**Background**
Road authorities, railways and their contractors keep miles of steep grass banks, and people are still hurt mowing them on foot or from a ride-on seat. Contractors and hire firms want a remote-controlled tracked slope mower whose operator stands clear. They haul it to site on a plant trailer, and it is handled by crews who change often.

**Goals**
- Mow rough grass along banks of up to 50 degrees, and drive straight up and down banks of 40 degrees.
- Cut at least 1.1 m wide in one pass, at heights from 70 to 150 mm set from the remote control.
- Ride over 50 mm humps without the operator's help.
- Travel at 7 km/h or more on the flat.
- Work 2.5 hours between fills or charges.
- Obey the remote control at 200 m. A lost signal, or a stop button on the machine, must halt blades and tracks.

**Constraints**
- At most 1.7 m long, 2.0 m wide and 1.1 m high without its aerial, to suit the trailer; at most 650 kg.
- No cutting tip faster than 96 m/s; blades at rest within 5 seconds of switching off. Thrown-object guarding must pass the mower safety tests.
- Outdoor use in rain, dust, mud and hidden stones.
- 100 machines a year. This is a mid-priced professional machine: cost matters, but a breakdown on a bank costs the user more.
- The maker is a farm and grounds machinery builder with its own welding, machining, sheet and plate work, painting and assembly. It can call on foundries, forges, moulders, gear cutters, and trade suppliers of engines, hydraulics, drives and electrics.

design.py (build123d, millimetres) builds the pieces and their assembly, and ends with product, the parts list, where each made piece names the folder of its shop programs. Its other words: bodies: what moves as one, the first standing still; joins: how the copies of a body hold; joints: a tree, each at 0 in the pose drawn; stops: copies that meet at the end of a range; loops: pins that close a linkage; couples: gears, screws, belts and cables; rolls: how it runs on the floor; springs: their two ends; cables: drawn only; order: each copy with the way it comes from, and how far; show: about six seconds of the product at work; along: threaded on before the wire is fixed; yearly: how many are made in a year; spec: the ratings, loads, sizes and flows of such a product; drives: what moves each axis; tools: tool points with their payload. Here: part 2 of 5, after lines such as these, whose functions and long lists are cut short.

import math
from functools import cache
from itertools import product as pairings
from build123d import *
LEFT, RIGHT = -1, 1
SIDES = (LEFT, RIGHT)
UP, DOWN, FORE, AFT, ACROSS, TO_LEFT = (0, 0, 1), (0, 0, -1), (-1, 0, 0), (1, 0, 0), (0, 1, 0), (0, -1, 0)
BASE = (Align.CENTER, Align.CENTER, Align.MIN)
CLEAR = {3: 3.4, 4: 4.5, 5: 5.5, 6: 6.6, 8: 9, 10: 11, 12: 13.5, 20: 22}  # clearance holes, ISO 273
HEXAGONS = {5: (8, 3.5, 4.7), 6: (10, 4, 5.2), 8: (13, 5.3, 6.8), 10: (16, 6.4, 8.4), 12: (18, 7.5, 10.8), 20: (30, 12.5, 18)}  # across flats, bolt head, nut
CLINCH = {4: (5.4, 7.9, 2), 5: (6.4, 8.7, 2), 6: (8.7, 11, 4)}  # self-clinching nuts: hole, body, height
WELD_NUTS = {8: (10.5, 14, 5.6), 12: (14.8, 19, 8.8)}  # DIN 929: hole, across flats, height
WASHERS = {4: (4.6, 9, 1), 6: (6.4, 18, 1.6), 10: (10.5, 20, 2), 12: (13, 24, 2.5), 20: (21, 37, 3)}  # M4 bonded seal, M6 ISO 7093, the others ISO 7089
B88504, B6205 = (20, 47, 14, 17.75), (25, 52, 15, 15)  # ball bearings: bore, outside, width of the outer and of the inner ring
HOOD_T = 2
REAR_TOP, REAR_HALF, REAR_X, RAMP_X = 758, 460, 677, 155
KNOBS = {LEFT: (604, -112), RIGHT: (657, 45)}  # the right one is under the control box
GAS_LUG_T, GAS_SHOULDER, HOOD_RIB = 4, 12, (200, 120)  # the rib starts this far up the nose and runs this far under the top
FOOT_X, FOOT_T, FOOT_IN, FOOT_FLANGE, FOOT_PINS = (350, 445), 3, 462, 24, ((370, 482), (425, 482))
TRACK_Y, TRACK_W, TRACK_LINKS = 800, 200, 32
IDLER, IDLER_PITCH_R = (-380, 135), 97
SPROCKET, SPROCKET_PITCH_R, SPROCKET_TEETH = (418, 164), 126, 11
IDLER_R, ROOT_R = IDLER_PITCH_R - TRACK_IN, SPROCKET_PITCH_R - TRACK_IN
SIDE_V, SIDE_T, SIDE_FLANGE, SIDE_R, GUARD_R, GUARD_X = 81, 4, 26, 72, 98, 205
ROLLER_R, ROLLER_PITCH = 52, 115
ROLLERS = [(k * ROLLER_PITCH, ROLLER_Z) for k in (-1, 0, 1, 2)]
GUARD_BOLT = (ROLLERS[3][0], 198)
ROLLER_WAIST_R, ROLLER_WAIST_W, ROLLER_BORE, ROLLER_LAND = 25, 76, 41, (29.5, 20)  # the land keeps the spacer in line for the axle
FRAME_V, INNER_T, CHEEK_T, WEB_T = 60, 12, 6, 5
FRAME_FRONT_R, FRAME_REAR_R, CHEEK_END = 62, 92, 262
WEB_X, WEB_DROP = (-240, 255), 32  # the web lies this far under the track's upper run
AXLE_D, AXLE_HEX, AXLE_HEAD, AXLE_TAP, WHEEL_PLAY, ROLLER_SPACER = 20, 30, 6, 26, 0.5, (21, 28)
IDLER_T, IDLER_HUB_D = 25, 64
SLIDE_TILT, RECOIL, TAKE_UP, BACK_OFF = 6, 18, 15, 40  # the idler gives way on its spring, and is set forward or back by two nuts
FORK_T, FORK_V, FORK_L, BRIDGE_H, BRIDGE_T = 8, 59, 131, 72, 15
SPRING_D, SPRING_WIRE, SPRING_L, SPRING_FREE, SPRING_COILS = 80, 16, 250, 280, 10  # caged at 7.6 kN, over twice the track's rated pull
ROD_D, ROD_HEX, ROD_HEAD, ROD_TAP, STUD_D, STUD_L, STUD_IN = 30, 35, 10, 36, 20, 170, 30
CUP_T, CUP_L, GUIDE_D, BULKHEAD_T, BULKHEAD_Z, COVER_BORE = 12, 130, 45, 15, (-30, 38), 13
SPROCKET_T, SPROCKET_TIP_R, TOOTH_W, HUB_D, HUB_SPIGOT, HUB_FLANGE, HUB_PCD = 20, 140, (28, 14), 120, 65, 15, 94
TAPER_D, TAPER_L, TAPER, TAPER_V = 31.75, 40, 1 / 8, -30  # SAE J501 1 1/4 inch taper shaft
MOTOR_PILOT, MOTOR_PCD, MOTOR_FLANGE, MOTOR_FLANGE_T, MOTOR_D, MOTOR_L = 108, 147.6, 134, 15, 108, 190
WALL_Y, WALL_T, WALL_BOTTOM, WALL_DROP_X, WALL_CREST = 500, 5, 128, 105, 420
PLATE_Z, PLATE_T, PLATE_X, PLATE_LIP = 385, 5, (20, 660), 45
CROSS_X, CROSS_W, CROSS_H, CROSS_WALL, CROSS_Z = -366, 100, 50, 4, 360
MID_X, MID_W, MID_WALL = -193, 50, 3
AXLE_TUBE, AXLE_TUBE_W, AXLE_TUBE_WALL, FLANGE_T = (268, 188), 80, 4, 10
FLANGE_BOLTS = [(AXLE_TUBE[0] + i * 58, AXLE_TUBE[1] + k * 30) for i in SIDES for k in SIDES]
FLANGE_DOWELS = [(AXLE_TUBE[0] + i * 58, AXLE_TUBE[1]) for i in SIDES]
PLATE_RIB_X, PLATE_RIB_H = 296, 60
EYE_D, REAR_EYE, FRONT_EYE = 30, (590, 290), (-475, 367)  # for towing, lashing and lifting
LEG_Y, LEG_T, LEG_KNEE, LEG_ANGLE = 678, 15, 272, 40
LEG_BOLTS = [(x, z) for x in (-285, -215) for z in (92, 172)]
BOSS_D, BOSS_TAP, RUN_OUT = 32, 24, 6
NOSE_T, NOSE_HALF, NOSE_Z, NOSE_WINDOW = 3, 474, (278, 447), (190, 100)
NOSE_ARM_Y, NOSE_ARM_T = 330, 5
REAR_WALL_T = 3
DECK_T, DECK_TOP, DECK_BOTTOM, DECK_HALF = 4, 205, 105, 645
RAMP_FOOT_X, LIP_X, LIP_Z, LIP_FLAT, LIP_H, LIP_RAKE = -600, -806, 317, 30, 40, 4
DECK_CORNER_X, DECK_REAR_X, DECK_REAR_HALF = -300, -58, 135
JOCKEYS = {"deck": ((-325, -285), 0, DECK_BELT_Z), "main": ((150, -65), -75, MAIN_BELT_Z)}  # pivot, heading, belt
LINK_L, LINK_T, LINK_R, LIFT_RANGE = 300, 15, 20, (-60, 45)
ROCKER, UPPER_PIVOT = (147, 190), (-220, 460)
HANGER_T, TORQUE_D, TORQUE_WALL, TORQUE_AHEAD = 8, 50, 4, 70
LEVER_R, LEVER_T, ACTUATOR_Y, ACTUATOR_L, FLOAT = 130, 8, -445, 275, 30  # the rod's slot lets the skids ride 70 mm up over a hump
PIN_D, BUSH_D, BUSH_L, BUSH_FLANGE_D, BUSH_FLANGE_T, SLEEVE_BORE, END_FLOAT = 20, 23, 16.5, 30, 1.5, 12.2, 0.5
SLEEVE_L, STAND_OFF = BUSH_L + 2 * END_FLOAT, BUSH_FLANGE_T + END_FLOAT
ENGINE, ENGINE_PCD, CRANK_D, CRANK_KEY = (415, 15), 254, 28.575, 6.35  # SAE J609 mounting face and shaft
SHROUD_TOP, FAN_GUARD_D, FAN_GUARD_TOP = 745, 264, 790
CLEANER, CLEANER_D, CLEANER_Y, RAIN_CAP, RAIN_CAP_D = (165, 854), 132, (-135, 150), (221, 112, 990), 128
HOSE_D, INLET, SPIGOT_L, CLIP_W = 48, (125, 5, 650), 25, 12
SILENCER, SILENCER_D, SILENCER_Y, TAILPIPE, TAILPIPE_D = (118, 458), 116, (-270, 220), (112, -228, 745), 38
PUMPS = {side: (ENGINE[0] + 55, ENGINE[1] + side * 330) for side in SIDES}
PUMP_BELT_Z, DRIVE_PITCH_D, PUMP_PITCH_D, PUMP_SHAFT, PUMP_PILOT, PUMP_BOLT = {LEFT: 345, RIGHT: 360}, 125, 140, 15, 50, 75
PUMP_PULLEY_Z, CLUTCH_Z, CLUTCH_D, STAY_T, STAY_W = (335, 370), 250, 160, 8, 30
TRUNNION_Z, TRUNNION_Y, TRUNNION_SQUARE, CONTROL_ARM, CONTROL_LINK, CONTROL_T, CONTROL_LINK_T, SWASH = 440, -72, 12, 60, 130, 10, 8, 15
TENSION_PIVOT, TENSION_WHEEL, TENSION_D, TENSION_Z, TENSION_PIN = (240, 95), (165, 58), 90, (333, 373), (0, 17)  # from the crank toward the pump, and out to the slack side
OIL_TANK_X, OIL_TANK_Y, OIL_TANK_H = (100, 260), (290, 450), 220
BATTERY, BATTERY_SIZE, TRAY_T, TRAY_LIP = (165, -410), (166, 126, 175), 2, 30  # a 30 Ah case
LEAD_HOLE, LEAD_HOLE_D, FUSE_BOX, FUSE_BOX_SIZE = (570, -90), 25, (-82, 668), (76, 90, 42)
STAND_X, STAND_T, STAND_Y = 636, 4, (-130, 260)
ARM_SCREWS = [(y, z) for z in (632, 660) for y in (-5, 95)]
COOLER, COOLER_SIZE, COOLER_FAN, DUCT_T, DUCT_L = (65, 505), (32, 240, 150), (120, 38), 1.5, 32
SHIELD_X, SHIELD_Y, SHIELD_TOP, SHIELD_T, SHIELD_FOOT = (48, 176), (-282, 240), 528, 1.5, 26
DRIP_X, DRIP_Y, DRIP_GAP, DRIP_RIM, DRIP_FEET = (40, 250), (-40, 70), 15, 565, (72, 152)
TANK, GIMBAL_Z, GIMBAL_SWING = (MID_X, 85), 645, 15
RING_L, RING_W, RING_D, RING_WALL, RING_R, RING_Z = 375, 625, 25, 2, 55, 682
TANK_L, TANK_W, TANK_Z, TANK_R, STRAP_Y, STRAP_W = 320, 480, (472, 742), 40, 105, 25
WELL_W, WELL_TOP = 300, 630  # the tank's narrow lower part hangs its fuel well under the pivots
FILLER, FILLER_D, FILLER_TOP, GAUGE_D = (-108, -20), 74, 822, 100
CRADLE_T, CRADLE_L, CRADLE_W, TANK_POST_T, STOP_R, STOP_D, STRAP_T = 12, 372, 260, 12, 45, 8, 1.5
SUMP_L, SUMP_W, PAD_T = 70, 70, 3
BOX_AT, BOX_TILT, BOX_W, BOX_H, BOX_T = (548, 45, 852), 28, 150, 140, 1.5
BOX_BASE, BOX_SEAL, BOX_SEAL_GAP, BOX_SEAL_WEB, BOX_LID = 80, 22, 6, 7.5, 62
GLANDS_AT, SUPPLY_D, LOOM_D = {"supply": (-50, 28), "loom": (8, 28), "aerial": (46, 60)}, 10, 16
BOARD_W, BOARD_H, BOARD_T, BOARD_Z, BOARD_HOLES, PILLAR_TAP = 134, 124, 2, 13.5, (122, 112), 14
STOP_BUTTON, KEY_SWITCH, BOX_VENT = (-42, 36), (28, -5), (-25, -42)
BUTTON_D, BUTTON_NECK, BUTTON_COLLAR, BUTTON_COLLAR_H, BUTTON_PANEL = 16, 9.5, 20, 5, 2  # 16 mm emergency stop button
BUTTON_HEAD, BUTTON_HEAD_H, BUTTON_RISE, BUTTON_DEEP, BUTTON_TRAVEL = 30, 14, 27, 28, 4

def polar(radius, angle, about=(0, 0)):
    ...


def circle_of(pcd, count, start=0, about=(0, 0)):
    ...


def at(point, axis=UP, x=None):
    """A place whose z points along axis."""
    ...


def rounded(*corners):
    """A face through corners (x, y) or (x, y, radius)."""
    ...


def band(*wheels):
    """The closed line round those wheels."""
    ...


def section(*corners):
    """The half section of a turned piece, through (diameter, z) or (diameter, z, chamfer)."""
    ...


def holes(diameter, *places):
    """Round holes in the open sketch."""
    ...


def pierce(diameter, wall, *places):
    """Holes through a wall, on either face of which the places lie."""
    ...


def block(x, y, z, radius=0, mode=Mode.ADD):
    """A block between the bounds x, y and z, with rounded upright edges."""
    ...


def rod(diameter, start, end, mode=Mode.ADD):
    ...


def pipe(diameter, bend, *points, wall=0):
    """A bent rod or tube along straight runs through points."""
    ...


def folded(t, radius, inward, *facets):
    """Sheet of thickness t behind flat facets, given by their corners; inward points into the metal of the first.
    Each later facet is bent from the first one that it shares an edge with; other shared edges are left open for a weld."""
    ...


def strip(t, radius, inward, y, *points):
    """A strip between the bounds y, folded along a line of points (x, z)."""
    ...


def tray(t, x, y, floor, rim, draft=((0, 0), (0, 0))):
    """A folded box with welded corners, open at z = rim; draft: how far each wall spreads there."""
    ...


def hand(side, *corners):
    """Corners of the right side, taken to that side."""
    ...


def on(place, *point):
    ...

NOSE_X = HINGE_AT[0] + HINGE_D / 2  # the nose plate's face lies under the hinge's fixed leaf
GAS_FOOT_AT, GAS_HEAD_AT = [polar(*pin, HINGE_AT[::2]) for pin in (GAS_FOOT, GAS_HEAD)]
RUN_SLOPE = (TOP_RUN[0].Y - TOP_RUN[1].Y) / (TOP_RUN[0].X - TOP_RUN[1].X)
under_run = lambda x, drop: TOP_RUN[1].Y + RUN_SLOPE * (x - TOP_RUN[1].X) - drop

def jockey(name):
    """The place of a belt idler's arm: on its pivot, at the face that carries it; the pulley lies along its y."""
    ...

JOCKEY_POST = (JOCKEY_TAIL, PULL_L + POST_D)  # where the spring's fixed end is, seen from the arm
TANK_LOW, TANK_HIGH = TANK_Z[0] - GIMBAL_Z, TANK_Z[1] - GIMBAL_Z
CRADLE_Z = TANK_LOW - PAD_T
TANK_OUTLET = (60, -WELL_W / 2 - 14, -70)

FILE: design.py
def tank_shape(inset):
    """Wide above and narrow below: fuel that runs to the low side can't tip it, and it rights itself at every fill."""
    radius, step = TANK_R + 5 - inset, WELL_TOP - GIMBAL_Z + inset
    half = [(WELL_W / 2 - inset, TANK_LOW + inset, radius), (WELL_W / 2 - inset, step, 20 + inset), (TANK_W / 2 - inset, step, radius), (TANK_W / 2 - inset, TANK_HIGH - inset, radius)]
    with BuildPart() as shape:
        with BuildSketch(Plane.YZ):
            add(rounded(*half, *[(-y, z, r) for y, z, r in half[::-1]]))
        extrude(amount=TANK_L / 2 - inset, both=True)
        fillet(shape.faces().filter_by(Plane.YZ).edges(), TANK_R - inset)
    return shape.part


def make_fuel_tank():
    """Moulded tank, 25 l, with a sender flange, a breather and the outlet of its pick-ups."""
    with BuildPart() as tank:
        add(tank_shape(0))
        block((-SUMP_L / 2, SUMP_L / 2), (-SUMP_W / 2, SUMP_W / 2), (CRADLE_Z - CRADLE_T, TANK_LOW), 20)  # sits in the cradle's window
        with Locations((*FILLER, TANK_HIGH - 15)):
            Cylinder(FILLER_D / 2 - 8, 45, align=BASE)
        with Locations((-8, -10, TANK_HIGH)):
            Cylinder(GAUGE_D / 2, 4, align=BASE)
            with PolarLocations(GAUGE_D / 3, 6):
                Cylinder(4.5, 7, align=BASE)
        with Locations((-TANK_L / 2 + 52, -TANK_W / 2 + 58, TANK_HIGH - 2)):
            Cylinder(11, 9, align=BASE)
        with Locations((TANK_L / 2 - 48, 30, TANK_HIGH - 2)):
            Cylinder(5, 4, align=BASE)
        rod(8, (TANK_OUTLET[0], 2 - WELL_W / 2, TANK_OUTLET[2]), TANK_OUTLET)
        add(tank_shape(4), mode=Mode.SUBTRACT)
        rod(FILLER_D - 26, (*FILLER, TANK_HIGH - 30), (*FILLER, TANK_HIGH + 30), Mode.SUBTRACT)
    return tank.part


def make_fuel_cap():
    high = FILLER_TOP - TANK_Z[1] - 4
    with BuildPart() as cap:
        revolve(section((FILLER_D - 16, 0), (FILLER_D, 0), (FILLER_D, high, 4), (0, high), (0, 26), (FILLER_D - 16, 26)), Axis.Z)
        for x, y in circle_of(FILLER_D + 3, 16):
            rod(6, (x, y, high - 24), (x, y, high), Mode.SUBTRACT)
    return cap.part


def make_gimbal_tube():
    """Half of the ring; two are butt welded in the middle of the long sides."""
    with BuildPart() as half:
        add(pipe(RING_D, RING_R, (-RING_L / 2, 0, 0), (-RING_L / 2, RING_W / 2, 0), (RING_L / 2, RING_W / 2, 0), (RING_L / 2, 0, 0), wall=RING_WALL))
    return half.part


# ---------------------------------------------------------------- engine and intake; z = 0 is the engine's mounting face

ENGINE_AT = Pos(*ENGINE, PLATE_Z)
ENGINE_BOLTS = circle_of(ENGINE_PCD, 4, 45)
SHROUD = SHROUD_TOP - PLATE_Z
CLEANER_FEET = [(CLEANER[0] + 45, ENGINE[1] + y) for y in (-45, 45)]
BRACKET_FEET = [(CLEANER[0] + 92, ENGINE[1] + y) for y in (-60, 60)]
PORTS = [(ENGINE[0] - 205, ENGINE[1] + side * 150, PLATE_Z + 115) for side in SIDES]  # exhaust ports

ENGINE_PLUG = (140, -28, 190)  # radius, angle, height


def hose_spigot():
    """Its tip is at z = 0, with a bead that the hose's clip sits behind."""
    d = HOSE_D - 8
    with BuildPart() as spigot:
        revolve(section((0, 0), (d - 1, 0), (d + 1.5, 2), (d + 1.5, 4), (d, 5), (d, SPIGOT_L), (0, SPIGOT_L)), Axis.Z)
    return spigot.part


def make_engine():
    """Air-cooled 90 degree V-twin with a vertical shaft, starter, oil filter, and a carburettor that is worked electrically."""
    inlet = Vector(INLET) - ENGINE_AT.position
    with BuildPart() as engine:
        revolve(section((0, 0), (290, 0), (290, 22), (262, 30), (262, 250), (336, 262), (336, SHROUD, 22), (0, SHROUD)), Axis.Z)
        for side in SIDES:
            with Locations(Rot(0, 0, 180 - side * 45) * Pos(0, 0, 180) * Rot(0, 90, 0)):
                with Locations((0, 0, 110)):
                    Box(96, 96, 150, align=BASE)
                with Locations(*[(0, 0, 135 + 13 * k) for k in range(8)]):
                    Box(130, 130, 4, align=BASE)  # fins
                with Locations((0, 0, 240)):
                    Box(120, 116, 26, align=BASE)  # head
                with Locations((0, 0, 266)):
                    Box(92, 86, 22, align=BASE)  # rocker cover
        extrude(Pos(0, 0, 262) * rounded((0, -150), (0, 150), (-140, 215, 30), (-232, 130, 30), (-232, -130, 30), (-140, -215, 30)), SHROUD - 262 - 20, dir=UP)  # cowl
        block((-215, -130), (-85, 85), (SHROUD - 22, SHROUD), 12)
        block((inlet.X - 32, -110), (inlet.Y - 35, inlet.Y + 35), (inlet.Z - SPIGOT_L - 55, inlet.Z - SPIGOT_L), 8)  # carburettor
        add(at(inlet, DOWN) * hose_spigot())
        block((inlet.X + 20, inlet.X + 68), (inlet.Y + 30, inlet.Y + 75), (inlet.Z - 72, inlet.Z - 30), 4)  # the governor's throttle motor
        rod(26, inlet + Vector(20, -30, -52), inlet + Vector(20, -78, -52))  # choke solenoid
        rod(22, (*polar(120, 40), 40), (*polar(160, 40), 40))  # oil pressure switch
        rod(26, (*polar(120, ENGINE_PLUG[1]), ENGINE_PLUG[2]), (*polar(*ENGINE_PLUG[:2]), ENGINE_PLUG[2]))  # the plug of its own harness
        rod(74, (60, -150, 90), (60, -150, 262))  # starter
        rod(76, (40, 110, 70), (62, 170, 70))  # oil filter
        for x, y, z in PORTS:
            rod(40, (x - ENGINE[0], y - ENGINE[1], z - PLATE_Z), (x - ENGINE[0], y - ENGINE[1], 150))
        rod(45.2, (0, 0, 0), (0, 0, 240), Mode.SUBTRACT)
        for x, y in ENGINE_BOLTS:
            rod(10, (x, y, 0), (x, y, 24), Mode.SUBTRACT)
        for x, y in BRACKET_FEET:
            rod(8, (x - ENGINE[0], y - ENGINE[1], SHROUD - 18), (x - ENGINE[0], y - ENGINE[1], SHROUD), Mode.SUBTRACT)
    return engine.part


def make_fan_guard():
    high = FAN_GUARD_TOP - SHROUD_TOP
    with BuildPart() as guard:
        revolve(section((FAN_GUARD_D - 10, 0), (FAN_GUARD_D, 0), (FAN_GUARD_D, high - 6, 3), (FAN_GUARD_D - 10, high - 6)), Axis.Z)
        with Locations((0, 0, high - 10)):
            with PolarLocations(0, 3, angular_range=180):
                Box(FAN_GUARD_D - 6, 5, 6, align=BASE)
        for d in range(40, FAN_GUARD_D - 15, 23):
            revolve(section((d - 5, high - 6), (d + 5, high - 6), (d + 5, high, 1), (d - 5, high, 1)), Axis.Z)
    return guard.part


CLEANER_FOOT_Z = CLEANER[1] - CLEANER_D / 2 - 8


def make_air_cleaner():
    """Canister with a clipped end cover, dust valve, rain cap and foot; its axis is y."""
    (y0, y1), d = CLEANER_Y, CLEANER_D
    cap = Vector(RAIN_CAP) - Vector(CLEANER[0], 0, CLEANER[1])
    with BuildPart() as cleaner:
        revolve(Rot(-90, 0, 0) * section((0, y0), (d - 8, y0, 5), (d - 4, y0 + 42), (d + 8, y0 + 46), (d + 8, y0 + 66), (d, y0 + 68), (d, y0 + 120), (d + 7, y0 + 120),
                                         (d + 7, y0 + 150),
                                         (d, y0 + 150), (d, y1 - SPIGOT_L, 8), (0, y1 - SPIGOT_L)), Axis.Y)
        add(at((0, y1, 0), TO_LEFT) * hose_spigot())
        with Locations(*[Rot(0, angle, 0) * Pos(d / 2 - 1, y0 + 36, 0) for angle in range(0, 360, 15)]):
            Box(8, 22, 2.5)  # ribs round the cover
        with Locations(Rot(0, -115, 0) * Pos(d / 2 + 10, y0 + 135, 0)):
            Box(18, 26, 14)  # lugs of the band that holds it
            Cylinder(4, 36)
        rod(9, (-30, y1 - SPIGOT_L - 12, 50), (-42, y1 - SPIGOT_L - 12, 70))  # nipple for a service gauge
        rod(50, (cap.X - 25, cap.Y - 12, 20), (cap.X - 8, cap.Y - 3, cap.Z - 50))
        revolve(Pos(cap) * section((0, -56), (58, -56), (58, -42), (RAIN_CAP_D - 4, -40, 3), (RAIN_CAP_D - 4, -28), (RAIN_CAP_D, -28), (RAIN_CAP_D, -17),
                                   (RAIN_CAP_D - 10, -9), (RAIN_CAP_D - 32, -4), (50, -1), (0, 0)), Axis(cap, UP))
        rod(30, (-25, y0 + 25, -30), (-48, y0 + 18, -62))
        with Locations(at((-46, y0 + 18, -60), (-23, -7, -32))):
            Cone(21, 7, 34, align=BASE)  # dust valve
        for angle in (60, 180, 300):
            with Locations(Rot(0, -angle, 0) * Pos(d / 2 + 4, y0 + 62, 0)):
                Box(10, 44, 14)  # cover clips
        block((10, 60), (ENGINE[1] - 60, ENGINE[1] + 60), (CLEANER_FOOT_Z - CLEANER[1], -35))
        for x, y in CLEANER_FEET:
            rod(8, (x - CLEANER[0], y, CLEANER_FOOT_Z - CLEANER[1]), (x - CLEANER[0], y, CLEANER_FOOT_Z - CLEANER[1] + 16), Mode.SUBTRACT)
    return cleaner.part


def make_intake_hose():
    x, z, y = *CLEANER, CLEANER_Y[1]
    with BuildPart() as hose:
        add(pipe(HOSE_D, 30, (x, y - SPIGOT_L + 1, z), (x, y + 36, z), (INLET[0] - 12, y + 22, z - 78), (INLET[0] - 12, INLET[1] + 50, INLET[2] + 82),
                 (*INLET[:2], INLET[2] + 30), (*INLET[:2], INLET[2] - SPIGOT_L + 1), wall=4))
    return hose.part


def make_hose_clip():
    """Worm drive clip, DIN 3017."""
    with BuildPart() as clip:
        add(ring(HOSE_D, HOSE_D + 1.6, CLIP_W))
        rod(9, (HOSE_D / 2 + 4.8, -10, CLIP_W / 2), (HOSE_D / 2 + 4.8, 16, CLIP_W / 2))
    return clip.part


SILENCER_FEET = [(SILENCER[0], y) for y in (-170, 120)]


def make_silencer():
    """Silencer with its two headers, two feet and the tail pipe."""
    x, z = SILENCER
    with BuildPart() as silencer:
        rod(SILENCER_D, (x, SILENCER_Y[0], z), (x, SILENCER_Y[1], z))
        fillet(silencer.edges().filter_by(GeomType.CIRCLE), 10)
        for port in PORTS:
            add(pipe(32, 22, (x, port[1], z - 6), (port[0], port[1], z - 6), port))
        rod(TAILPIPE_D, (*TAILPIPE[:2], z), TAILPIPE)
        rod(TAILPIPE_D - 4, (*TAILPIPE[:2], z), TAILPIPE, Mode.SUBTRACT)
        with Locations(Pos(TAILPIPE) * Rot(0, -25, 0) * Pos(0, 0, -9)):
            Box(2 * TAILPIPE_D, 2 * TAILPIPE_D, TAILPIPE_D, align=BASE, mode=Mode.SUBTRACT)  # its mouth is cut aslant
        for foot in SILENCER_FEET:
            rod(30, (*foot, PLATE_Z), (*foot, z - 20))
            rod(8, (*foot, PLATE_Z), (*foot, PLATE_Z + 16), Mode.SUBTRACT)
    return silencer.part


# ---------------------------------------------------------------- control box

BOX = at(BOX_AT, (math.cos(math.radians(BOX_TILT)), 0, math.sin(math.radians(BOX_TILT))), (0, 1, 0))
BOX_X, BOX_Y = (-BOX_W / 2, BOX_W / 2), (-BOX_H / 2, BOX_H / 2)
BOX_TOP = BOX_BASE + BOX_SEAL_GAP + BOX_LID
PILLARS = [(i * BOARD_HOLES[0] / 2, k * BOARD_HOLES[1] / 2) for i in SIDES for k in SIDES]
SUPPLY_GLAND, GLAND, AERIAL_GLAND = [at((x, BOX_Y[0], z), (0, -1, 0)) for x, z in GLANDS_AT.values()]
BOX_BACK = BOX * Pos(0, 0, -WASHERS[4][2])  # a bonded seal lies on each face that a screw passes


def make_box_base():
    with BuildPart() as base:
        add(tray(BOX_T, BOX_X, BOX_Y, 0, BOX_BASE))
        pierce(CLEAR[4], BOX_T, *PILLARS)
        pierce(20.3, BOX_T, SUPPLY_GLAND)
        pierce(25.3, BOX_T, GLAND)
        pierce(12.3, BOX_T, AERIAL_GLAND)
    return base.part


def make_box_lid():
    with BuildPart() as lid:
        add(tray(BOX_T, BOX_X, BOX_Y, 0, -BOX_LID))
        pierce(CLEAR[4], BOX_T, *PILLARS)
        pierce(16.3, BOX_T, STOP_BUTTON, KEY_SWITCH)
        pierce(12.3, BOX_T, BOX_VENT)
    return lid.part


def make_box_seal():
    """Endless rubber band of T section: the rims of base and lid squeeze its web by a fifth."""
    with BuildPart() as seal:
        with BuildSketch():
            RectangleRounded(BOX_W + 3, BOX_H + 3, 2)
            Rectangle(BOX_W, BOX_H, mode=Mode.SUBTRACT)
        extrude(amount=BOX_SEAL / 2, both=True)
        with BuildSketch():
            Rectangle(BOX_W + 1, BOX_H + 1)
            Rectangle(BOX_W - 8, BOX_H - 8, mode=Mode.SUBTRACT)
        extrude(amount=BOX_SEAL_WEB / 2, both=True)
    return seal.part


def make_box_arm():
    """Leans the box back over the hoods; its foot is screwed to the stand."""
    top = on(BOX_BACK, 0, BOX_Y[1], 0)
    knee = (STAND_X, top[2] - (STAND_X - top[0]) / math.tan(math.radians(BOX_TILT)))
    with BuildPart() as arm:
        add(strip(STAND_T, STAND_T, FORE, (BOX_AT[1] + BOX_X[0], BOX_AT[1] + BOX_X[1]), top[::2], knee, (STAND_X, ARM_SCREWS[0][1] - 14)))
        pierce(CLEAR[4], STAND_T, *[BOX_BACK * Pos(*pillar) for pillar in PILLARS])
        pierce(CLINCH[6][0], STAND_T, *[at((STAND_X, y, z), FORE) for y, z in ARM_SCREWS])
        with BuildSketch(Plane(BOX_BACK)):
            for name, d in (("supply", SUPPLY_D), ("loom", LOOM_D)):
                with Locations((GLANDS_AT[name][0], BOX_Y[0] - 70)):
                    SlotOverall(70, d + 8, rotation=90)  # the cable passes to the fuse box
        extrude(amount=-STAND_T, mode=Mode.SUBTRACT)
    return arm.part


PILLAR_L = BOX_TOP - BOX_T - BOARD_Z - BOARD_T


def make_box_pillar():
    with BuildPart() as pillar:
        rod(8, (0, 0, 0), (0, 0, PILLAR_L))
        for start, way in ((0, 1), (PILLAR_L, -1)):
            revolve(section((0, start), (4, start), (4, start + way * PILLAR_TAP), (3.3, start + way * PILLAR_TAP), (3.3, start + way * (PILLAR_TAP + 3)),
                            (0, start + way * (PILLAR_TAP + 4))), Axis.Z, mode=Mode.SUBTRACT)
    return pillar.part


def make_controller_board():
    with BuildPart() as board:
        with BuildSketch():
            Rectangle(BOARD_W, BOARD_H)
            holes(4.3, *PILLARS)
        extrude(amount=BOARD_T)
    return board.part


def make_stop_button():
    with BuildPart() as body:
        Cylinder(BUTTON_COLLAR / 2, BUTTON_COLLAR_H, align=BASE)
        fillet(body.edges().group_by(Axis.Z)[-1], 1.2)
        rod(BUTTON_D, (0, 0, 0), (0, 0, -BUTTON_NECK))
        rod(0.82 * BUTTON_D + 0.3, (0, 0, 0), (0, 0, BUTTON_COLLAR_H), Mode.SUBTRACT)  # the head's stem slides here
    return body.part


def make_stop_head():
    with BuildPart() as head:
        rod(BUTTON_HEAD, (0, 0, BUTTON_RISE - BUTTON_HEAD_H), (0, 0, BUTTON_RISE))
        fillet(head.edges().group_by(Axis.Z)[-1], BUTTON_HEAD_H / 2)
        fillet(head.edges().group_by(Axis.Z)[0], 1.5)
        rod(0.82 * BUTTON_D, (0, 0, BUTTON_COLLAR_H - 0.8), (0, 0, BUTTON_RISE - 2.8))
        with BuildSketch(Plane.XY.offset(BUTTON_RISE)):  # arrows that show the way to turn
            for angle in (0, 120, 240):
                SlotArc(CenterArc((0, 0), 0.19 * BUTTON_HEAD, angle, 60), 0.035 * BUTTON_HEAD)
                with Locations(Pos(*polar(0.19 * BUTTON_HEAD, angle)) * Rot(0, 0, angle + 30)):
                    RegularPolygon(0.07 * BUTTON_HEAD, 3)
        extrude(amount=-0.7, mode=Mode.SUBTRACT)
    return head.part


def make_stop_nut():
    with BuildPart() as collar:
        with BuildSketch(Plane.XY.offset(-BUTTON_PANEL)):
            Circle(BUTTON_COLLAR / 2)
            holes(0.1 * BUTTON_COLLAR, *circle_of(BUTTON_COLLAR, 12))
            holes(BUTTON_D, (0, 0))
        extrude(amount=-4)
    return collar.part


def make_stop_contacts():
    with BuildPart() as contacts:
        block((-BUTTON_COLLAR / 2, BUTTON_COLLAR / 2), (-BUTTON_COLLAR / 2, BUTTON_COLLAR / 2), (-BUTTON_NECK - 6, -BUTTON_NECK), 2)
        for side in SIDES:
            block((side * 0.15, side * 8.65), (-8.9, 8.9), (-BUTTON_DEEP, -BUTTON_NECK - 6))
        with Locations((0, 0, -BUTTON_DEEP - 3)):
            with GridLocations(8.8, 13.32, 2, 2):
                Box(2.8, 0.5, 6)  # solder tabs
    return contacts.part


def make_key_switch():
    with BuildPart() as switch:
        revolve(section((0, -30), (14, -30), (14, -12), (16, -12), (16, 0), (22, 0), (22, 8, 1.5), (0, 8)), Axis.Z)
        block((-1.5, 1.5), (-10, 10), (8, 30))
    return switch.part


def make_box_vent():
    with BuildPart() as vent:
        revolve(section((0, -7), (12, -7), (12, 0), (18, 0), (18, 8, 2), (0, 8)), Axis.Z)
    return vent.part


def cable_gland(d, bore):
    with BuildPart() as gland:
        revolve(section((bore, -7), (d, -7), (d, 0), (d + 5, 0), (d + 5, 5), (d + 3, 5), (d + 3, 18, 3), (bore, 18)), Axis.Z)
    return gland.part


# ---------------------------------------------------------------- track frames and wheels; y = 0 is the track's middle

frame_oval = lambda: Face(band((*IDLER, FRAME_FRONT_R), (*SPROCKET, FRAME_REAR_R)))
MOTOR_BOLTS = circle_of(MOTOR_PCD, 4, 45)
HUB_BOLTS = circle_of(HUB_PCD, 6, 30)
INNER_V, CHEEK_V = -FRAME_V - INNER_T, FRAME_V + CHEEK_T
RING_PROUD = (B88504[3] - B88504[2]) / 2
ROLLER_W, IDLER_HUB_W = [2 * (v - RING_PROUD) - WHEEL_PLAY for v in (FRAME_V, FORK_V - FORK_T)]
# Tensioner: the spring is caged on the fork rod between the rod's head and a nut; its places are measured up the slide from the idler's axle
SLIDE = Pos(IDLER[0], 0, IDLER[1]) * Rot(0, -SLIDE_TILT, 0)
SPRING_SEAT = FORK_L + BRIDGE_T
CUP_BACK = SPRING_SEAT + SPRING_L + CUP_T
BULKHEAD_AT = CUP_BACK + 2 * HEXAGONS[STUD_D][2] + BACK_OFF
ROD_L, FORK_BUSH_L = BRIDGE_T + SPRING_L, CUP_BACK - CUP_L - RECOIL - FORK_L


def axle_holes():
    holes(AXLE_D + 0.3, *ROLLERS)
    with Locations(polar((BACK_OFF - TAKE_UP) / 2, SLIDE_TILT, IDLER)):
        SlotCenterToCenter(BACK_OFF + TAKE_UP, AXLE_D + 0.4, rotation=SLIDE_TILT, mode=Mode.SUBTRACT)


def make_track_inner_plate():
    with BuildPart() as plate:
        with BuildSketch(Plane.XZ):
            add(frame_oval())
            axle_holes()
            holes(MOTOR_PILOT + 0.4, SPROCKET)
            holes(12, *FLANGE_BOLTS, *[(SPROCKET[0] + x, SPROCKET[1] + z) for x, z in MOTOR_BOLTS])
            holes(8, *FLANGE_DOWELS)
            with Locations((-45, 165)):
                SlotOverall(250, 60, mode=Mode.SUBTRACT)  # lets mud out
        extrude(amount=INNER_T / 2, both=True)
    return plate.part


def make_track_cheek():
    with BuildPart() as cheek:
        with BuildSketch(Plane.XZ):
            add(frame_oval())
            with Locations((CHEEK_END, 0)):
                Rectangle(SPROCKET[0], 4 * SPROCKET[1], align=(Align.MIN, Align.CENTER), mode=Mode.SUBTRACT)
            axle_holes()
            holes(WELD_NUTS[12][0], GUARD_BOLT)
            with Locations(Pos(IDLER) * Rot(0, 0, SLIDE_TILT)):
                for x in ((BULKHEAD_AT - 140, BULKHEAD_AT - 6), (BULKHEAD_AT + BULKHEAD_T + 6, BULKHEAD_AT + 80)):  # a spanner reaches each tension nut
                    with Locations((sum(x) / 2, -3)):
                        RectangleRounded(x[1] - x[0], 64, 10, mode=Mode.SUBTRACT)
        extrude(amount=CHEEK_T / 2, both=True)
    return cheek.part


WEB = at((WEB_X[0], 0, under_run(WEB_X[0], WEB_DROP)), (-RUN_SLOPE, 0, 1))


def make_track_web():
    with BuildPart() as web:
        block((0, WEB_X[1] - WEB_X[0]), (-FRAME_V, FRAME_V), (-WEB_T, 0))
    return web.part


def make_track_bulkhead():
    with BuildPart() as bulkhead:
        block((0, BULKHEAD_T), (-FRAME_V, FRAME_V), BULKHEAD_Z)
        pierce(CLEAR[STUD_D], BULKHEAD_T, at((0, 0, 0), AFT))
    return bulkhead.part


BOSS_L = TRACK_Y + INNER_V - LEG_Y


def blind_thread(d, core, mouth, deep, way=-1):
    """Cuts a tapped hole along the z axis, with its drilled run-out and the drill's point."""
    full, end = mouth + way * deep, mouth + way * (deep + RUN_OUT)
    revolve(section((0, mouth), (d, mouth), (d, full), (core, full), (core, end), (0, end + way * 0.3 * core)), Axis.Z, mode=Mode.SUBTRACT)


def make_leg_boss():
    with BuildPart() as boss:
        revolve(section((0, 0), (BOSS_D, 0, 1), (BOSS_D, BOSS_L, 1), (0, BOSS_L)), Axis.Z)
        blind_thread(12, 10.2, BOSS_L, BOSS_TAP)
    return boss.part


def axle(length):
    """A pin from hexagon bar, tapped at its tip."""
    with BuildPart() as pin:
        with BuildSketch():
            RegularPolygon(AXLE_HEX / 2, 6, major_radius=False)
        extrude(amount=-AXLE_HEAD)
        revolve(section((0, 0), (AXLE_D - 0.03, 0), (AXLE_D - 0.03, length, 1), (0, length)), Axis.Z)
        blind_thread(12, 10.2, length, AXLE_TAP)
    return pin.part


ROLLER_AXLE_L, IDLER_AXLE_L = CHEEK_V - INNER_V - 2 * WHEEL_PLAY, CHEEK_V - INNER_V + 1.2


def make_roller_axle():
    return axle(ROLLER_AXLE_L)


def make_idler_axle():
    return axle(IDLER_AXLE_L)


def bearing_seats(bearing, low, high, bore, *middle):
    """The inside of a hub with that bearing in each end, as corners of a section."""
    outside, width = bearing[1] - 0.02, bearing[2]  # N7
    return [(outside, high, 0.5), (outside, high - width), (bore, high - width), *middle, (bore, low + width), (outside, low + width), (outside, low, 0.5)]


def make_track_roller():
    half, waist, d = ROLLER_W / 2, ROLLER_WAIST_W / 2, 2 * ROLLER_R
    land, end = ROLLER_LAND[0], ROLLER_LAND[1] / 2
    with BuildPart() as roller:
        revolve(section((d, -half, 2), (d, -waist, 1), (2 * ROLLER_WAIST_R, -waist), (2 * ROLLER_WAIST_R, waist), (d, waist, 1), (d, half, 2),
                        *bearing_seats(B88504, -half, half, ROLLER_BORE, (ROLLER_BORE, end), (land, end), (land, -end), (ROLLER_BORE, -end))), Axis.Z)
    return roller.part


SPACER_L = ROLLER_W - 2 * (B88504[2] + RING_PROUD)


def make_roller_spacer():
    """Carries the axle bolt's pull from one inner ring to the other."""
    (bore, outside), length = ROLLER_SPACER, SPACER_L
    with BuildPart() as tube:
        revolve(section((bore, 0), (outside, 0), (outside, length), (bore, length)), Axis.Z)
    return tube.part


def make_idler_hub():
    half = IDLER_HUB_W / 2
    with BuildPart() as hub:
        revolve(section((IDLER_HUB_D, -half, 1), (IDLER_HUB_D, half, 1), *bearing_seats(B88504, -half, half, ROLLER_BORE)), Axis.Z)
    return hub.part


def make_idler_wheel():
    with BuildPart() as disc:
        with BuildSketch():
            Circle(IDLER_R)
            holes(IDLER_HUB_D + 0.2, (0, 0))
            holes(IDLER_T, *circle_of(125, 6))
        extrude(amount=IDLER_T / 2, both=True)
    return disc.part


def make_fork_leg():
    with BuildPart() as leg:
        with BuildSketch(Plane.XZ):
            add(rounded((-24, -24, 20), (20, -24), (FORK_L, -BRIDGE_H / 2), (FORK_L, BRIDGE_H / 2), (20, 24), (-24, 24, 20)))
            holes(AXLE_D + 0.3, (0, 0))
        extrude(amount=FORK_T / 2, both=True)
    return leg.part


def make_fork_bridge():
    with BuildPart() as bridge:
        with BuildSketch(Plane.YZ):
            Rectangle(2 * FORK_V, BRIDGE_H)
            holes(GUIDE_D + 0.3, (0, 0))
        extrude(amount=BRIDGE_T)
    return bridge.part


def make_fork_bush():
    """Slides on the fork rod; its end meets the spring cup before the spring is solid."""
    with BuildPart() as bush:
        revolve(section((ROD_D, 0, 0.5), (GUIDE_D, 0), (GUIDE_D, FORK_BUSH_L, 1), (ROD_D, FORK_BUSH_L, 0.5)), Axis.Z)
    return bush.part


def make_fork_rod():
    with BuildPart() as guide:
        with BuildSketch():
            RegularPolygon(ROD_HEX / 2, 6, major_radius=False)
        extrude(amount=-ROD_HEAD)
        revolve(section((0, 0), (ROD_D - 0.2, 0), (ROD_D - 0.2, ROD_L, 1), (0, ROD_L)), Axis.Z)
        blind_thread(STUD_D, 17.5, ROD_L, ROD_TAP)
    return guide.part


def coil(outside, wire, length):
    with BuildPart() as spring:
        revolve(section((outside - 2 * wire, 0), (outside, 0), (outside, length), (outside - 2 * wire, length)), Axis.Z)
    return spring.part


def make_track_spring():
    return coil(SPRING_D, SPRING_WIRE, SPRING_L)


def make_spring_cup():
    """Drawn onto the fork rod's end by the cage nut, which sets the spring's force once for all."""
    with BuildPart() as cup:
        revolve(section((CLEAR[STUD_D], 0), (SPRING_D - 4, 0, 1), (SPRING_D - 4, CUP_T), (GUIDE_D, CUP_T), (GUIDE_D, CUP_L, 1), (ROD_D, CUP_L, 1), (ROD_D, CUP_T),
                        (CLEAR[STUD_D], CUP_T)), Axis.Z)
    return cup.part


def make_cover_spacer():
    with BuildPart() as spacer:
        revolve(section((COVER_BORE, 0), (28, 0, 0.5), (28, SIDE_V - CHEEK_V, 0.5), (COVER_BORE, SIDE_V - CHEEK_V)), Axis.Z)
    return spacer.part


def make_sprocket():
    rise = math.sqrt(ROOT_R ** 2 - TOOTH_W[0] ** 2 / 4) - 1
    with BuildPart() as sprocket:
        with BuildSketch():
            Circle(ROOT_R)
            with PolarLocations(0, SPROCKET_TEETH):
                add(rounded((rise, -TOOTH_W[0] / 2), (SPROCKET_TIP_R, -TOOTH_W[1] / 2, 5), (SPROCKET_TIP_R, TOOTH_W[1] / 2, 5), (rise, TOOTH_W[0] / 2)))
            holes(HUB_SPIGOT + 0.3, (0, 0))
            holes(CLEAR[10], *HUB_BOLTS)
            holes(36, *circle_of(172, 6))
        extrude(amount=SPROCKET_T / 2, both=True)
    return sprocket.part


TAPER_END, TAPER_SMALL = TAPER_V + TAPER_L, TAPER_D - TAPER * TAPER_L
TAPER_KEY, TAPER_KEYWAY = 8, TAPER_D / 2 + 2.3


def make_sprocket_hub():
    back, face, nose = TAPER_V + 2, -SPROCKET_T / 2, TAPER_END + 2
    with BuildPart() as hub:
        revolve(section((TAPER_D - TAPER * 2, back), (HUB_D, back, 1), (HUB_D, face, 1), (HUB_SPIGOT, face), (HUB_SPIGOT, nose, 1),
                        (TAPER_SMALL - TAPER * 2, nose)), Axis.Z)
        keyway(TAPER_KEY, TAPER_KEYWAY, (back, nose))
        pierce(10, HUB_FLANGE + 3, *[(x, y, back) for x, y in HUB_BOLTS])
    return hub.part


MOTOR_PORTS = [(MOTOR_D / 2 + 26, 0, INNER_V - z) for z in (125, 160)] + [(MOTOR_D / 2 + 16, 0, INNER_V - MOTOR_L - 10)]  # two lines and the brake

def make_track_motor():
    """Orbital wheel motor with a spring-applied brake on its tail; z is v."""
    face, tail = INNER_V, INNER_V - MOTOR_L
    with BuildPart() as motor:
        revolve(section((0, tail - 30), (MOTOR_D + 12, tail - 30, 4), (MOTOR_D + 12, tail + 10), (MOTOR_D, tail + 10), (MOTOR_D, TAPER_V - 3, 2), (36.1, TAPER_V - 3),
                        (36.1, face - 60), (0, face - 60)), Axis.Z)
        block((-MOTOR_FLANGE / 2, MOTOR_FLANGE / 2), (-MOTOR_FLANGE / 2, MOTOR_FLANGE / 2), (face - MOTOR_FLANGE_T, face), 14)
        rod(36.1, (0, 0, face - 60), (0, 0, face), Mode.SUBTRACT)
        pierce(CLEAR[12], MOTOR_FLANGE_T, *[(x, y, face) for x, y in MOTOR_BOLTS])
        hexagon(19, (tail - 42, tail - 30))  # this screw draws the brake off for towing
        for port, d in zip(MOTOR_PORTS, (24, 24, 14)):
            rod(d, (40, 0, port[2]), port)
    return motor.part


def make_motor_shaft():
    with BuildPart() as shaft:
        revolve(section((0, INNER_V - 59.9), (36, INNER_V - 59.9), (36, TAPER_V - 2), (TAPER_D, TAPER_V - 2), (TAPER_D, TAPER_V), (TAPER_SMALL, TAPER_END),
                        (20, TAPER_END), (20, TAPER_END + 20, 1), (0, TAPER_END + 20)), Axis.Z)
        block((8, TAPER_KEYWAY - 0.3), (-TAPER_KEY / 2, TAPER_KEY / 2), (TAPER_V + 6, TAPER_END - 6))  # its Woodruff key
    return shaft.part


# ---------------------------------------------------------------- chassis

PLATE_UNDER, CROSS_LOW, CROSS_HIGH = PLATE_Z - PLATE_T, CROSS_Z - CROSS_H / 2, CROSS_Z + CROSS_H / 2
AXLE_TUBE_TOP = AXLE_TUBE[1] + AXLE_TUBE_W / 2
WALL_END, REAR_WALL_X = PLATE_X[1] - 18, PLATE_X[1] - 30
LEG_SLOPE = math.tan(math.radians(LEG_ANGLE))
CROSS_HALF = LEG_Y - (CROSS_Z - LEG_KNEE) * LEG_SLOPE - LEG_T * math.hypot(1, LEG_SLOPE)
AXLE_TUBE_HALF = TRACK_Y + INNER_V - FLANGE_T


def make_side_wall():
    front, back = CROSS_X - CROSS_W / 2 - 0.2, CROSS_X + CROSS_W / 2 + 0.2
    ear = UPPER_PIVOT[1] + 26
    with BuildPart() as wall:
        with BuildSketch(Plane.XZ):
            add(rounded((front - 20, CROSS_LOW, 4), (front, CROSS_LOW), (front, CROSS_HIGH, 4), (back, CROSS_HIGH, 4), (back, CROSS_LOW), (PLATE_X[0], CROSS_LOW, 40),
                        (WALL_DROP_X, 250, 40),
                        (WALL_DROP_X, WALL_BOTTOM, 30), (340, WALL_BOTTOM, 20), (400, 255, 30), (WALL_END, 255, 10), (WALL_END, PLATE_UNDER),
                        (PLATE_X[0] - 2, PLATE_UNDER),
                        (PLATE_X[0] - 2, WALL_CREST, 10), (UPPER_PIVOT[0] + 80, WALL_CREST, 40), (UPPER_PIVOT[0] + 24, ear, 24), (UPPER_PIVOT[0] - 24, ear, 24),
                        (UPPER_PIVOT[0] - 80, WALL_CREST, 40), (front - 20, WALL_CREST, 20)))
            with Locations(AXLE_TUBE):
                RectangleRounded(AXLE_TUBE_W + 0.4, AXLE_TUBE_W + 0.4, 2 * AXLE_TUBE_WALL, mode=Mode.SUBTRACT)
            holes(12.3, ROCKER, UPPER_PIVOT)
            holes(EYE_D, REAR_EYE)
        extrude(amount=WALL_T / 2, both=True)
    return wall.part


pump_bolts = lambda side: [(PUMPS[side][0] + i * PUMP_BOLT, PUMPS[side][1]) for i in SIDES]
servo_at = lambda side: (PUMPS[side][0] - CONTROL_LINK, PUMPS[side][1])
SERVO_SCREWS, VALVE_SCREWS = [(0, -48), (0, 2)], [(-19, -19), (19, 19)]
PUMP_LINES = [at((*ENGINE, 0), UP, Vector(PUMPS[side]) - Vector(ENGINE)) for side in SIDES]
TENSIONERS = [line * Pos(TENSION_PIVOT) for line in PUMP_LINES]
OIL_TANK = (sum(OIL_TANK_X) / 2, sum(OIL_TANK_Y) / 2)
OIL_TANK_W = OIL_TANK_X[1] - OIL_TANK_X[0]
OIL_TANK_SCREWS = [(i * (OIL_TANK_W / 2 + 18), k * 50) for i in SIDES for k in SIDES]
BATTERY_RODS = [(BATTERY[0] + i * (BATTERY_SIZE[0] / 2 + 12), BATTERY[1]) for i in SIDES]
SHIELD_SCREWS = [(x, y + side * (SHIELD_FOOT - 11)) for side, y in zip(SIDES, SHIELD_Y) for x in (SHIELD_X[0] + 20, SHIELD_X[1] - 20)]
CLUTCH_STAY = (ENGINE[0] + CLUTCH_D / 2 + 22, ENGINE[1])
moved = lambda points, by: [(x + by[0], y + by[1]) for x, y in points]
HOOD_PINS = [(x, side * y) for side in SIDES for x, y in FOOT_PINS]
PLATE_NUTS = moved(OIL_TANK_SCREWS, OIL_TANK) + HOOD_PINS


def make_engine_plate():
    half, lip = WALL_Y + WALL_T, WALL_Y - 12
    with BuildPart() as plate:
        add(strip(PLATE_T, 1.6 * PLATE_T, DOWN, (-lip, lip), (PLATE_X[0] + 40, PLATE_Z), (PLATE_X[0], PLATE_Z), (PLATE_X[0], PLATE_Z - PLATE_LIP)))
        with BuildSketch(Plane.XY.offset(PLATE_UNDER)):
            add(rounded((PLATE_X[0] + 20, -half), (PLATE_X[1] - 22, -half), (PLATE_X[1], 35 - half), (PLATE_X[1], half - 35), (PLATE_X[1] - 22, half),
                        (PLATE_X[0] + 20, half)))
        extrude(amount=PLATE_T)
        with BuildSketch(Plane.XY.offset(PLATE_UNDER)):
            with Locations(ENGINE):
                Circle(70)
            with Locations(*PUMPS.values()):
                Circle(PUMP_PILOT / 2 + 0.2)
            with Locations(CLUTCH_STAY):
                Rectangle(STAY_T + 0.4, STAY_W + 0.4)
            with Locations(LEAD_HOLE):
                Circle(LEAD_HOLE_D / 2)
        extrude(amount=PLATE_T, mode=Mode.SUBTRACT)
        for d, places in ((CLEAR[10], moved(ENGINE_BOLTS, ENGINE) + pump_bolts(LEFT) + pump_bolts(RIGHT)), (CLEAR[8], SILENCER_FEET),
                          (CLEAR[6], BATTERY_RODS + moved(SERVO_SCREWS, servo_at(LEFT)) + moved(SERVO_SCREWS, servo_at(RIGHT))), (WELD_NUTS[8][0], PLATE_NUTS),
                          (5, SHIELD_SCREWS)):
            pierce(d, PLATE_T, *[(x, y, PLATE_Z) for x, y in places])
        for d, place in ((CLEAR[10], (0, 0)), (6, TENSION_PIN)):
            pierce(d, PLATE_T, *[tensioner * Pos(*place, PLATE_Z) for tensioner in TENSIONERS])
    return plate.part


def make_plate_rib():
    """Spans the side walls under the engine plate, ahead of the engine; the lift actuator passes through its notch."""
    low, notch, half = PLATE_UNDER - PLATE_RIB_H, ACTUATOR_AT[2] + 26, 30
    with BuildPart() as rib:
        with BuildSketch(Plane.YZ):
            add(rounded((-WALL_Y, low), (ACTUATOR_Y - half, low), (ACTUATOR_Y - half, notch, 15), (ACTUATOR_Y + half, notch, 15), (ACTUATOR_Y + half, low), (WALL_Y, low),
                        (WALL_Y, PLATE_UNDER), (-WALL_Y, PLATE_UNDER)))
        extrude(amount=PLATE_T)
    return rib.part


def box_tube(width, high, wall, half):
    """Hollow section along y."""
    with BuildPart() as tube:
        with BuildSketch(Plane.XZ):
            RectangleRounded(width, high, 2 * wall)
            RectangleRounded(width - 2 * wall, high - 2 * wall, wall, mode=Mode.SUBTRACT)
        extrude(amount=half, both=True)
    return tube.part


def make_front_cross_tube():
    with BuildPart() as tube:
        add(box_tube(CROSS_W, CROSS_H, CROSS_WALL, CROSS_HALF + CROSS_H))
        for side in SIDES:
            split(bisect_by=Plane(at((0, side * CROSS_HALF, 0), (0, side, LEG_SLOPE))), keep=Keep.BOTTOM)
    return tube.part


def make_middle_cross_tube():
    return box_tube(MID_W, MID_W, MID_WALL, WALL_Y)


def make_rear_cross_tube():
    return box_tube(AXLE_TUBE_W, AXLE_TUBE_W, AXLE_TUBE_WALL, AXLE_TUBE_HALF)


def make_tube_flange():
    with BuildPart() as flange:
        with BuildSketch(Plane.XZ):
            with Locations(AXLE_TUBE):
                RectangleRounded(152, 100, 12)
            holes(CLEAR[12], *FLANGE_BOLTS)
            holes(8.3, *FLANGE_DOWELS)
            holes(30, AXLE_TUBE)
        extrude(amount=FLANGE_T / 2, both=True)
    return flange.part


def leg(side):
    """Reaches from the front cross tube down between deck and track."""
    front, back, top = CROSS_X - CROSS_W / 2 - 4, CROSS_X + CROSS_W / 2 + 4, CROSS_HIGH + 14
    (x0, z0), (x1, z1) = LEG_BOLTS[0], LEG_BOLTS[-1]
    lower = [(front, LEG_KNEE), (front, LEG_KNEE - 45), (x0 - 22, z0 + 10), (x0 - 22, z0 - 20), (x1 + 22, z0 - 20), (x1 + 22, z1 + 20), (back, LEG_KNEE - 35),
             (back, LEG_KNEE)]
    upper = [(front, LEG_Y, LEG_KNEE), (back, LEG_Y, LEG_KNEE), *[(x, LEG_Y - (top - LEG_KNEE) * LEG_SLOPE, top) for x in (back, front)]]
    with BuildPart() as strap:
        add(folded(LEG_T, 3 * LEG_T, (0, -side, 0), hand(side, *[(x, LEG_Y, z) for x, z in lower]), hand(side, *upper)))
        pierce(CLEAR[12], LEG_T, *[at((x, side * LEG_Y, z), (0, 1, 0)) for x, z in LEG_BOLTS])
    return strap.part


def make_left_leg():
    return leg(LEFT)


def make_right_leg():
    return leg(RIGHT)


def make_nose_arm():
    x0, x1 = NOSE_X + NOSE_T, CROSS_X - CROSS_W / 2
    with BuildPart() as arm:
        with BuildSketch(Plane.XZ):
            add(rounded((x0, CROSS_LOW), (x1, CROSS_LOW), (x1, CROSS_HIGH), (x0, NOSE_Z[1] - 10)))
            holes(EYE_D, FRONT_EYE)
        extrude(amount=NOSE_ARM_T / 2, both=True)
    return arm.part


def make_rear_wall():
    with BuildPart() as wall:
        with BuildSketch(Plane.YZ):
            add(rounded((-WALL_Y, 255), (-200, 255, 20), (-150, 215, 20), (150, 215, 20), (200, 255, 20), (WALL_Y, 255), (WALL_Y, PLATE_UNDER), (-WALL_Y, PLATE_UNDER)))
        extrude(amount=REAR_WALL_T)
    return wall.part


COOLER_SCREWS = [(COOLER[0] + i * (COOLER_SIZE[1] / 2 - 12), COOLER[1] + k * (COOLER_SIZE[2] / 2 + 10)) for i in SIDES for k in SIDES]
FUSE_BOX_SCREWS = [(FUSE_BOX[0], FUSE_BOX[1] + k * (FUSE_BOX_SIZE[1] / 2 + 10)) for k in SIDES]


def make_stand():
    """Upright behind the engine: carries cooler, fuse box and control box, and takes the right hood's knob."""
    top, (y0, y1) = REAR_TOP - HOOD_T, STAND_Y
    web = [(STAND_X, y0, PLATE_Z), (STAND_X, y1, PLATE_Z), (STAND_X, y1, top), (STAND_X, y0, top)]
    wings = [[(STAND_X, y, PLATE_Z), (STAND_X, y, top), (STAND_X - 30, y, top - 20), (STAND_X - 45, y, PLATE_Z)] for y in STAND_Y]
    with BuildPart() as stand:
        add(folded(STAND_T, STAND_T, AFT, web, [web[2], web[3], (REAR_X - 6, y0, top), (REAR_X - 6, y1, top)], *wings))
        with BuildSketch(Plane.YZ.offset(STAND_X)):
            with Locations(COOLER):
                RectangleRounded(COOLER_SIZE[1] - 20, COOLER_SIZE[2] - 20, 10)
        extrude(amount=STAND_T, mode=Mode.SUBTRACT)
        pierce(CLINCH[6][0], STAND_T, *[at((STAND_X, y, z), FORE) for y, z in COOLER_SCREWS + FUSE_BOX_SCREWS])
        pierce(CLEAR[6], STAND_T, *[at((STAND_X, y, z), FORE) for y, z in ARM_SCREWS])
        pierce(WELD_NUTS[8][0], STAND_T, Pos(*KNOBS[RIGHT], top))
    return stand.part


def make_knob_bracket():
    (x, y), top = KNOBS[LEFT], REAR_TOP - HOOD_T
    with BuildPart() as bracket:
        add(strip(STAND_T, STAND_T, DOWN, (y - 12, y + 12), (x - 16, top), (STAND_X, top), (STAND_X, top - 36)))
        pierce(WELD_NUTS[8][0], STAND_T, (x, y, top))
    return bracket.part


def make_cooler_duct():
    """Half of the collar between stand and hoods, through which the fan draws outside air."""
    x, y = COOLER_SIZE[1] / 2 - 4, COOLER_SIZE[2] / 2 - 4
    corner = [(x, y, 0), (x, y, DUCT_L)]
    with BuildPart() as duct:
        add(folded(DUCT_T, DUCT_T, TO_LEFT, [*corner, (-x, y, DUCT_L), (-x, y, 0)], [*corner, (x, DUCT_T - y, DUCT_L), (x, DUCT_T - y, 0)]))
    return duct.part


def make_idler_bracket():
    pivot, post = JOCKEYS["main"][0], on(jockey("main"), *JOCKEY_POST, 0)[:2]
    with BuildPart() as bracket:
        with BuildSketch():
            add(rounded((pivot[0] - 24, pivot[1] - 26, 20), (AXLE_TUBE[0] - 30, post[1] - 36, 20), (post[0] + 16, post[1] - 36, 14), (post[0] + 16, post[1] + 16, 14),
                        (AXLE_TUBE[0] + 30, pivot[1] + 26, 20), (pivot[0] - 24, pivot[1] + 26, 20)))  # cut back so that the clutch drops past it
            holes(CLEAR[12], pivot)
            holes(8.3, post)
            holes(28, moved(ENGINE_BOLTS, ENGINE)[2])  # a driver reaches the engine's bolt through it
        extrude(amount=WALL_T)
    return bracket.part


def make_clutch_stay():
    """Stands in a slot of the engine plate and keeps the clutch's coil from turning."""
    tenon, foot = STAY_W / 2, STAY_W / 2 + 12
    with BuildPart() as stay:
        with BuildSketch(Plane.YZ):
            add(rounded((-tenon, PLATE_T - 1), (-tenon, 0), (-foot, 0), (-tenon, -45), (-tenon, -68, 5), (tenon, -68, 5), (tenon, -45), (foot, 0), (tenon, 0),
                        (tenon, PLATE_T - 1)))
        extrude(amount=STAY_T / 2, both=True)
    return stay.part


ACTUATOR_AT = (ROCKER[0] + ACTUATOR_L, ACTUATOR_Y, ROCKER[1] + LEVER_R)


def make_actuator_lug():
    """A rib from the plate's cross rib to the rear wall, with the actuator's eye under it."""
    top, front, rear = PLATE_UNDER - ACTUATOR_AT[2], PLATE_RIB_X + PLATE_T - ACTUATOR_AT[0], REAR_WALL_X - ACTUATOR_AT[0]
    with BuildPart() as lug:
        with BuildSketch(Plane.XZ):
            add(rounded((-14, -16, 13), (18, -16, 13), (70, top - 36, 40), (rear, top - 26), (rear, top), (front, top), (front, top - 30), (-14, top - 30, 8)))
            holes(10.2, (0, 0))
        extrude(amount=LEVER_T / 2, both=True)
    return lug.part


def make_gas_spring_lug():
    """Welded on the side of the left nose arm."""
    drop = CROSS_HIGH - GAS_FOOT_AT[1]
    with BuildPart() as lug:
        with BuildSketch(Plane.XZ):
            add(rounded((-36, drop, 4), (36, drop, 4), (10, 11, 9), (-10, 11, 9)))
            holes(6.2, (0, 0))
        extrude(amount=GAS_LUG_T / 2, both=True)
    return lug.part


def make_heat_shield():
    """Roofs the silencer and screens it from fuel tank, battery and oil tank; it is open to the rear, where the engine's cooling air sweeps it."""
    (x0, x1), (y0, y1), foot = SHIELD_X, SHIELD_Y, PLATE_Z + SHIELD_T
    brow = [(x0, y, SHIELD_TOP) for y in SHIELD_Y]
    facets = [[*brow, (x1, y1, SHIELD_TOP), (x1, y0, SHIELD_TOP)], [*brow, (x0, y1, PLATE_Z + 10), (x0, y0, PLATE_Z + 10)]]
    for side, y in zip(SIDES, SHIELD_Y):
        heel = [(x1, y, foot), (x0, y, foot)]
        facets += [[(x0, y, SHIELD_TOP), (x1, y, SHIELD_TOP), *heel], [*heel, *[(x, y + side * SHIELD_FOOT, foot) for x in SHIELD_X]]]
    with BuildPart() as shield:
        add(folded(SHIELD_T, SHIELD_T, DOWN, *facets))
        with BuildSketch(Plane.XY.offset(SHIELD_TOP)):
            with Locations((x1, TAILPIPE[1])):
                SlotCenterToCenter(2 * (x1 - TAILPIPE[0]), TAILPIPE_D + 8)
        extrude(amount=-SHIELD_T, mode=Mode.SUBTRACT)
        pierce(CLEAR[5], SHIELD_T, *[(x, y, PLATE_Z) for x, y in SHIELD_SCREWS])
    return shield.part


def make_drip_tray():
    """Lies under carburettor and fuel hose with cool air beneath it, and spills ahead of the heat shield."""
    (x0, x1), (y0, y1) = DRIP_X, DRIP_Y
    floor = [(x, y, SHIELD_TOP + DRIP_GAP) for x, y in ((x0, y0), (x1, y0), (x1, y1), (x0, y1))]
    with BuildPart() as pan:
        add(folded(SHIELD_T, SHIELD_T, UP, floor, *[[a, b, (*b[:2], DRIP_RIM), (*a[:2], DRIP_RIM)] for a, b in zip(floor, floor[1:])]))
    return pan.part


DRIP_FOOT_HALF = (DRIP_Y[1] - DRIP_Y[0]) / 2 - 10


def make_drip_tray_foot():
    return box_tube(DRIP_GAP, DRIP_GAP, SHIELD_T, DRIP_FOOT_HALF)


# ---------------------------------------------------------------- deck lift and pivots

LOWER_PIN, UPPER_PIN = moved([ROCKER, UPPER_PIVOT], (-LINK_L, 0))  # the links lie level at mid height, so the main belt's length hardly changes
LINK_Y = WALL_Y - STAND_OFF - LINK_T / 2
HANGER_Y = LINK_Y - LINK_T / 2 - STAND_OFF  # its outer face
TORQUE_AT = (ROCKER[0] - TORQUE_AHEAD, ROCKER[1])
link_place = lambda pivot, side: Pos(pivot[0], side * LINK_Y, pivot[1])


def make_rocker_arm():
    with BuildPart() as arm:
        with BuildSketch(Plane.XZ):
            belly = (-TORQUE_AHEAD, 0, TORQUE_D / 2 + 13)
            add(Face(band((0, 0, LINK_R + 3), belly, (-LINK_L, 0, LINK_R), belly)))
            holes(BUSH_D, (0, 0), (-LINK_L, 0))
            holes(TORQUE_D + 0.3, belly[:2])
        extrude(amount=LINK_T / 2, both=True)
    return arm.part


def make_upper_link():
    with BuildPart() as link:
        with BuildSketch(Plane.XZ):
            with Locations((-LINK_L / 2, 0)):
                SlotCenterToCenter(LINK_L, 2 * LINK_R)
            holes(BUSH_D, (0, 0), (-LINK_L, 0))
        extrude(amount=LINK_T / 2, both=True)
    return link.part


TORQUE_HALF = LINK_Y + LINK_T / 2 - 5


def make_torque_tube():
    with BuildPart() as tube:
        with BuildSketch(Plane.XZ):
            Circle(TORQUE_D / 2)
            holes(TORQUE_D - 2 * TORQUE_WALL, (0, 0))
        extrude(amount=TORQUE_HALF, both=True)
    return tube.part


LEVER_PIN = (ROCKER[0], ROCKER[1] + LEVER_R)


def make_lift_lever():
    with BuildPart() as lever:
        with BuildSketch(Plane.XZ):
            add(Face(band((*TORQUE_AT, TORQUE_D / 2 + 14), (*LEVER_PIN, 15))))
            holes(TORQUE_D + 0.3, TORQUE_AT)
            holes(10.2, LEVER_PIN)
        extrude(amount=LEVER_T / 2, both=True)
    return lever.part


def make_deck_hanger():
    edge = DECK_CORNER_X + (DECK_REAR_X - DECK_CORNER_X) * (DECK_HALF - HANGER_Y + HANGER_T) / (DECK_HALF - DECK_REAR_HALF) + 0.2
    (x0, z0), (x1, z1), rib = LOWER_PIN, UPPER_PIN, DECK_TOP + 48
    stop = CROSS_LOW - LIFT_RANGE[1] - 3  # it meets the front cross tube if the ground lifts the deck past its highest cut
    with BuildPart() as hanger:
        with BuildSketch(Plane.XZ):
            add(rounded((RAMP_FOOT_X + 12, DECK_TOP), (edge, DECK_TOP), (edge, z0 - 24), (x0 + 24, z0 - 24, 22), (x0 + 24, z0 + 30, 22), (edge + 15, rib, 40),
                        (CROSS_X + 30, stop, 40), (x1 + 56, stop, 30), (x1 + 22, z1 + 23, 20), (x1 - 22, z1 + 23, 20)))
            holes(12.3, LOWER_PIN, UPPER_PIN)
        extrude(amount=HANGER_T / 2, both=True)
    return hanger.part


def make_pivot_sleeve():
    with BuildPart() as sleeve:
        revolve(section((SLEEVE_BORE, 0), (PIN_D - 0.08, 0, 0.4), (PIN_D - 0.08, SLEEVE_L, 0.4), (SLEEVE_BORE, SLEEVE_L)), Axis.Z)
    return sleeve.part
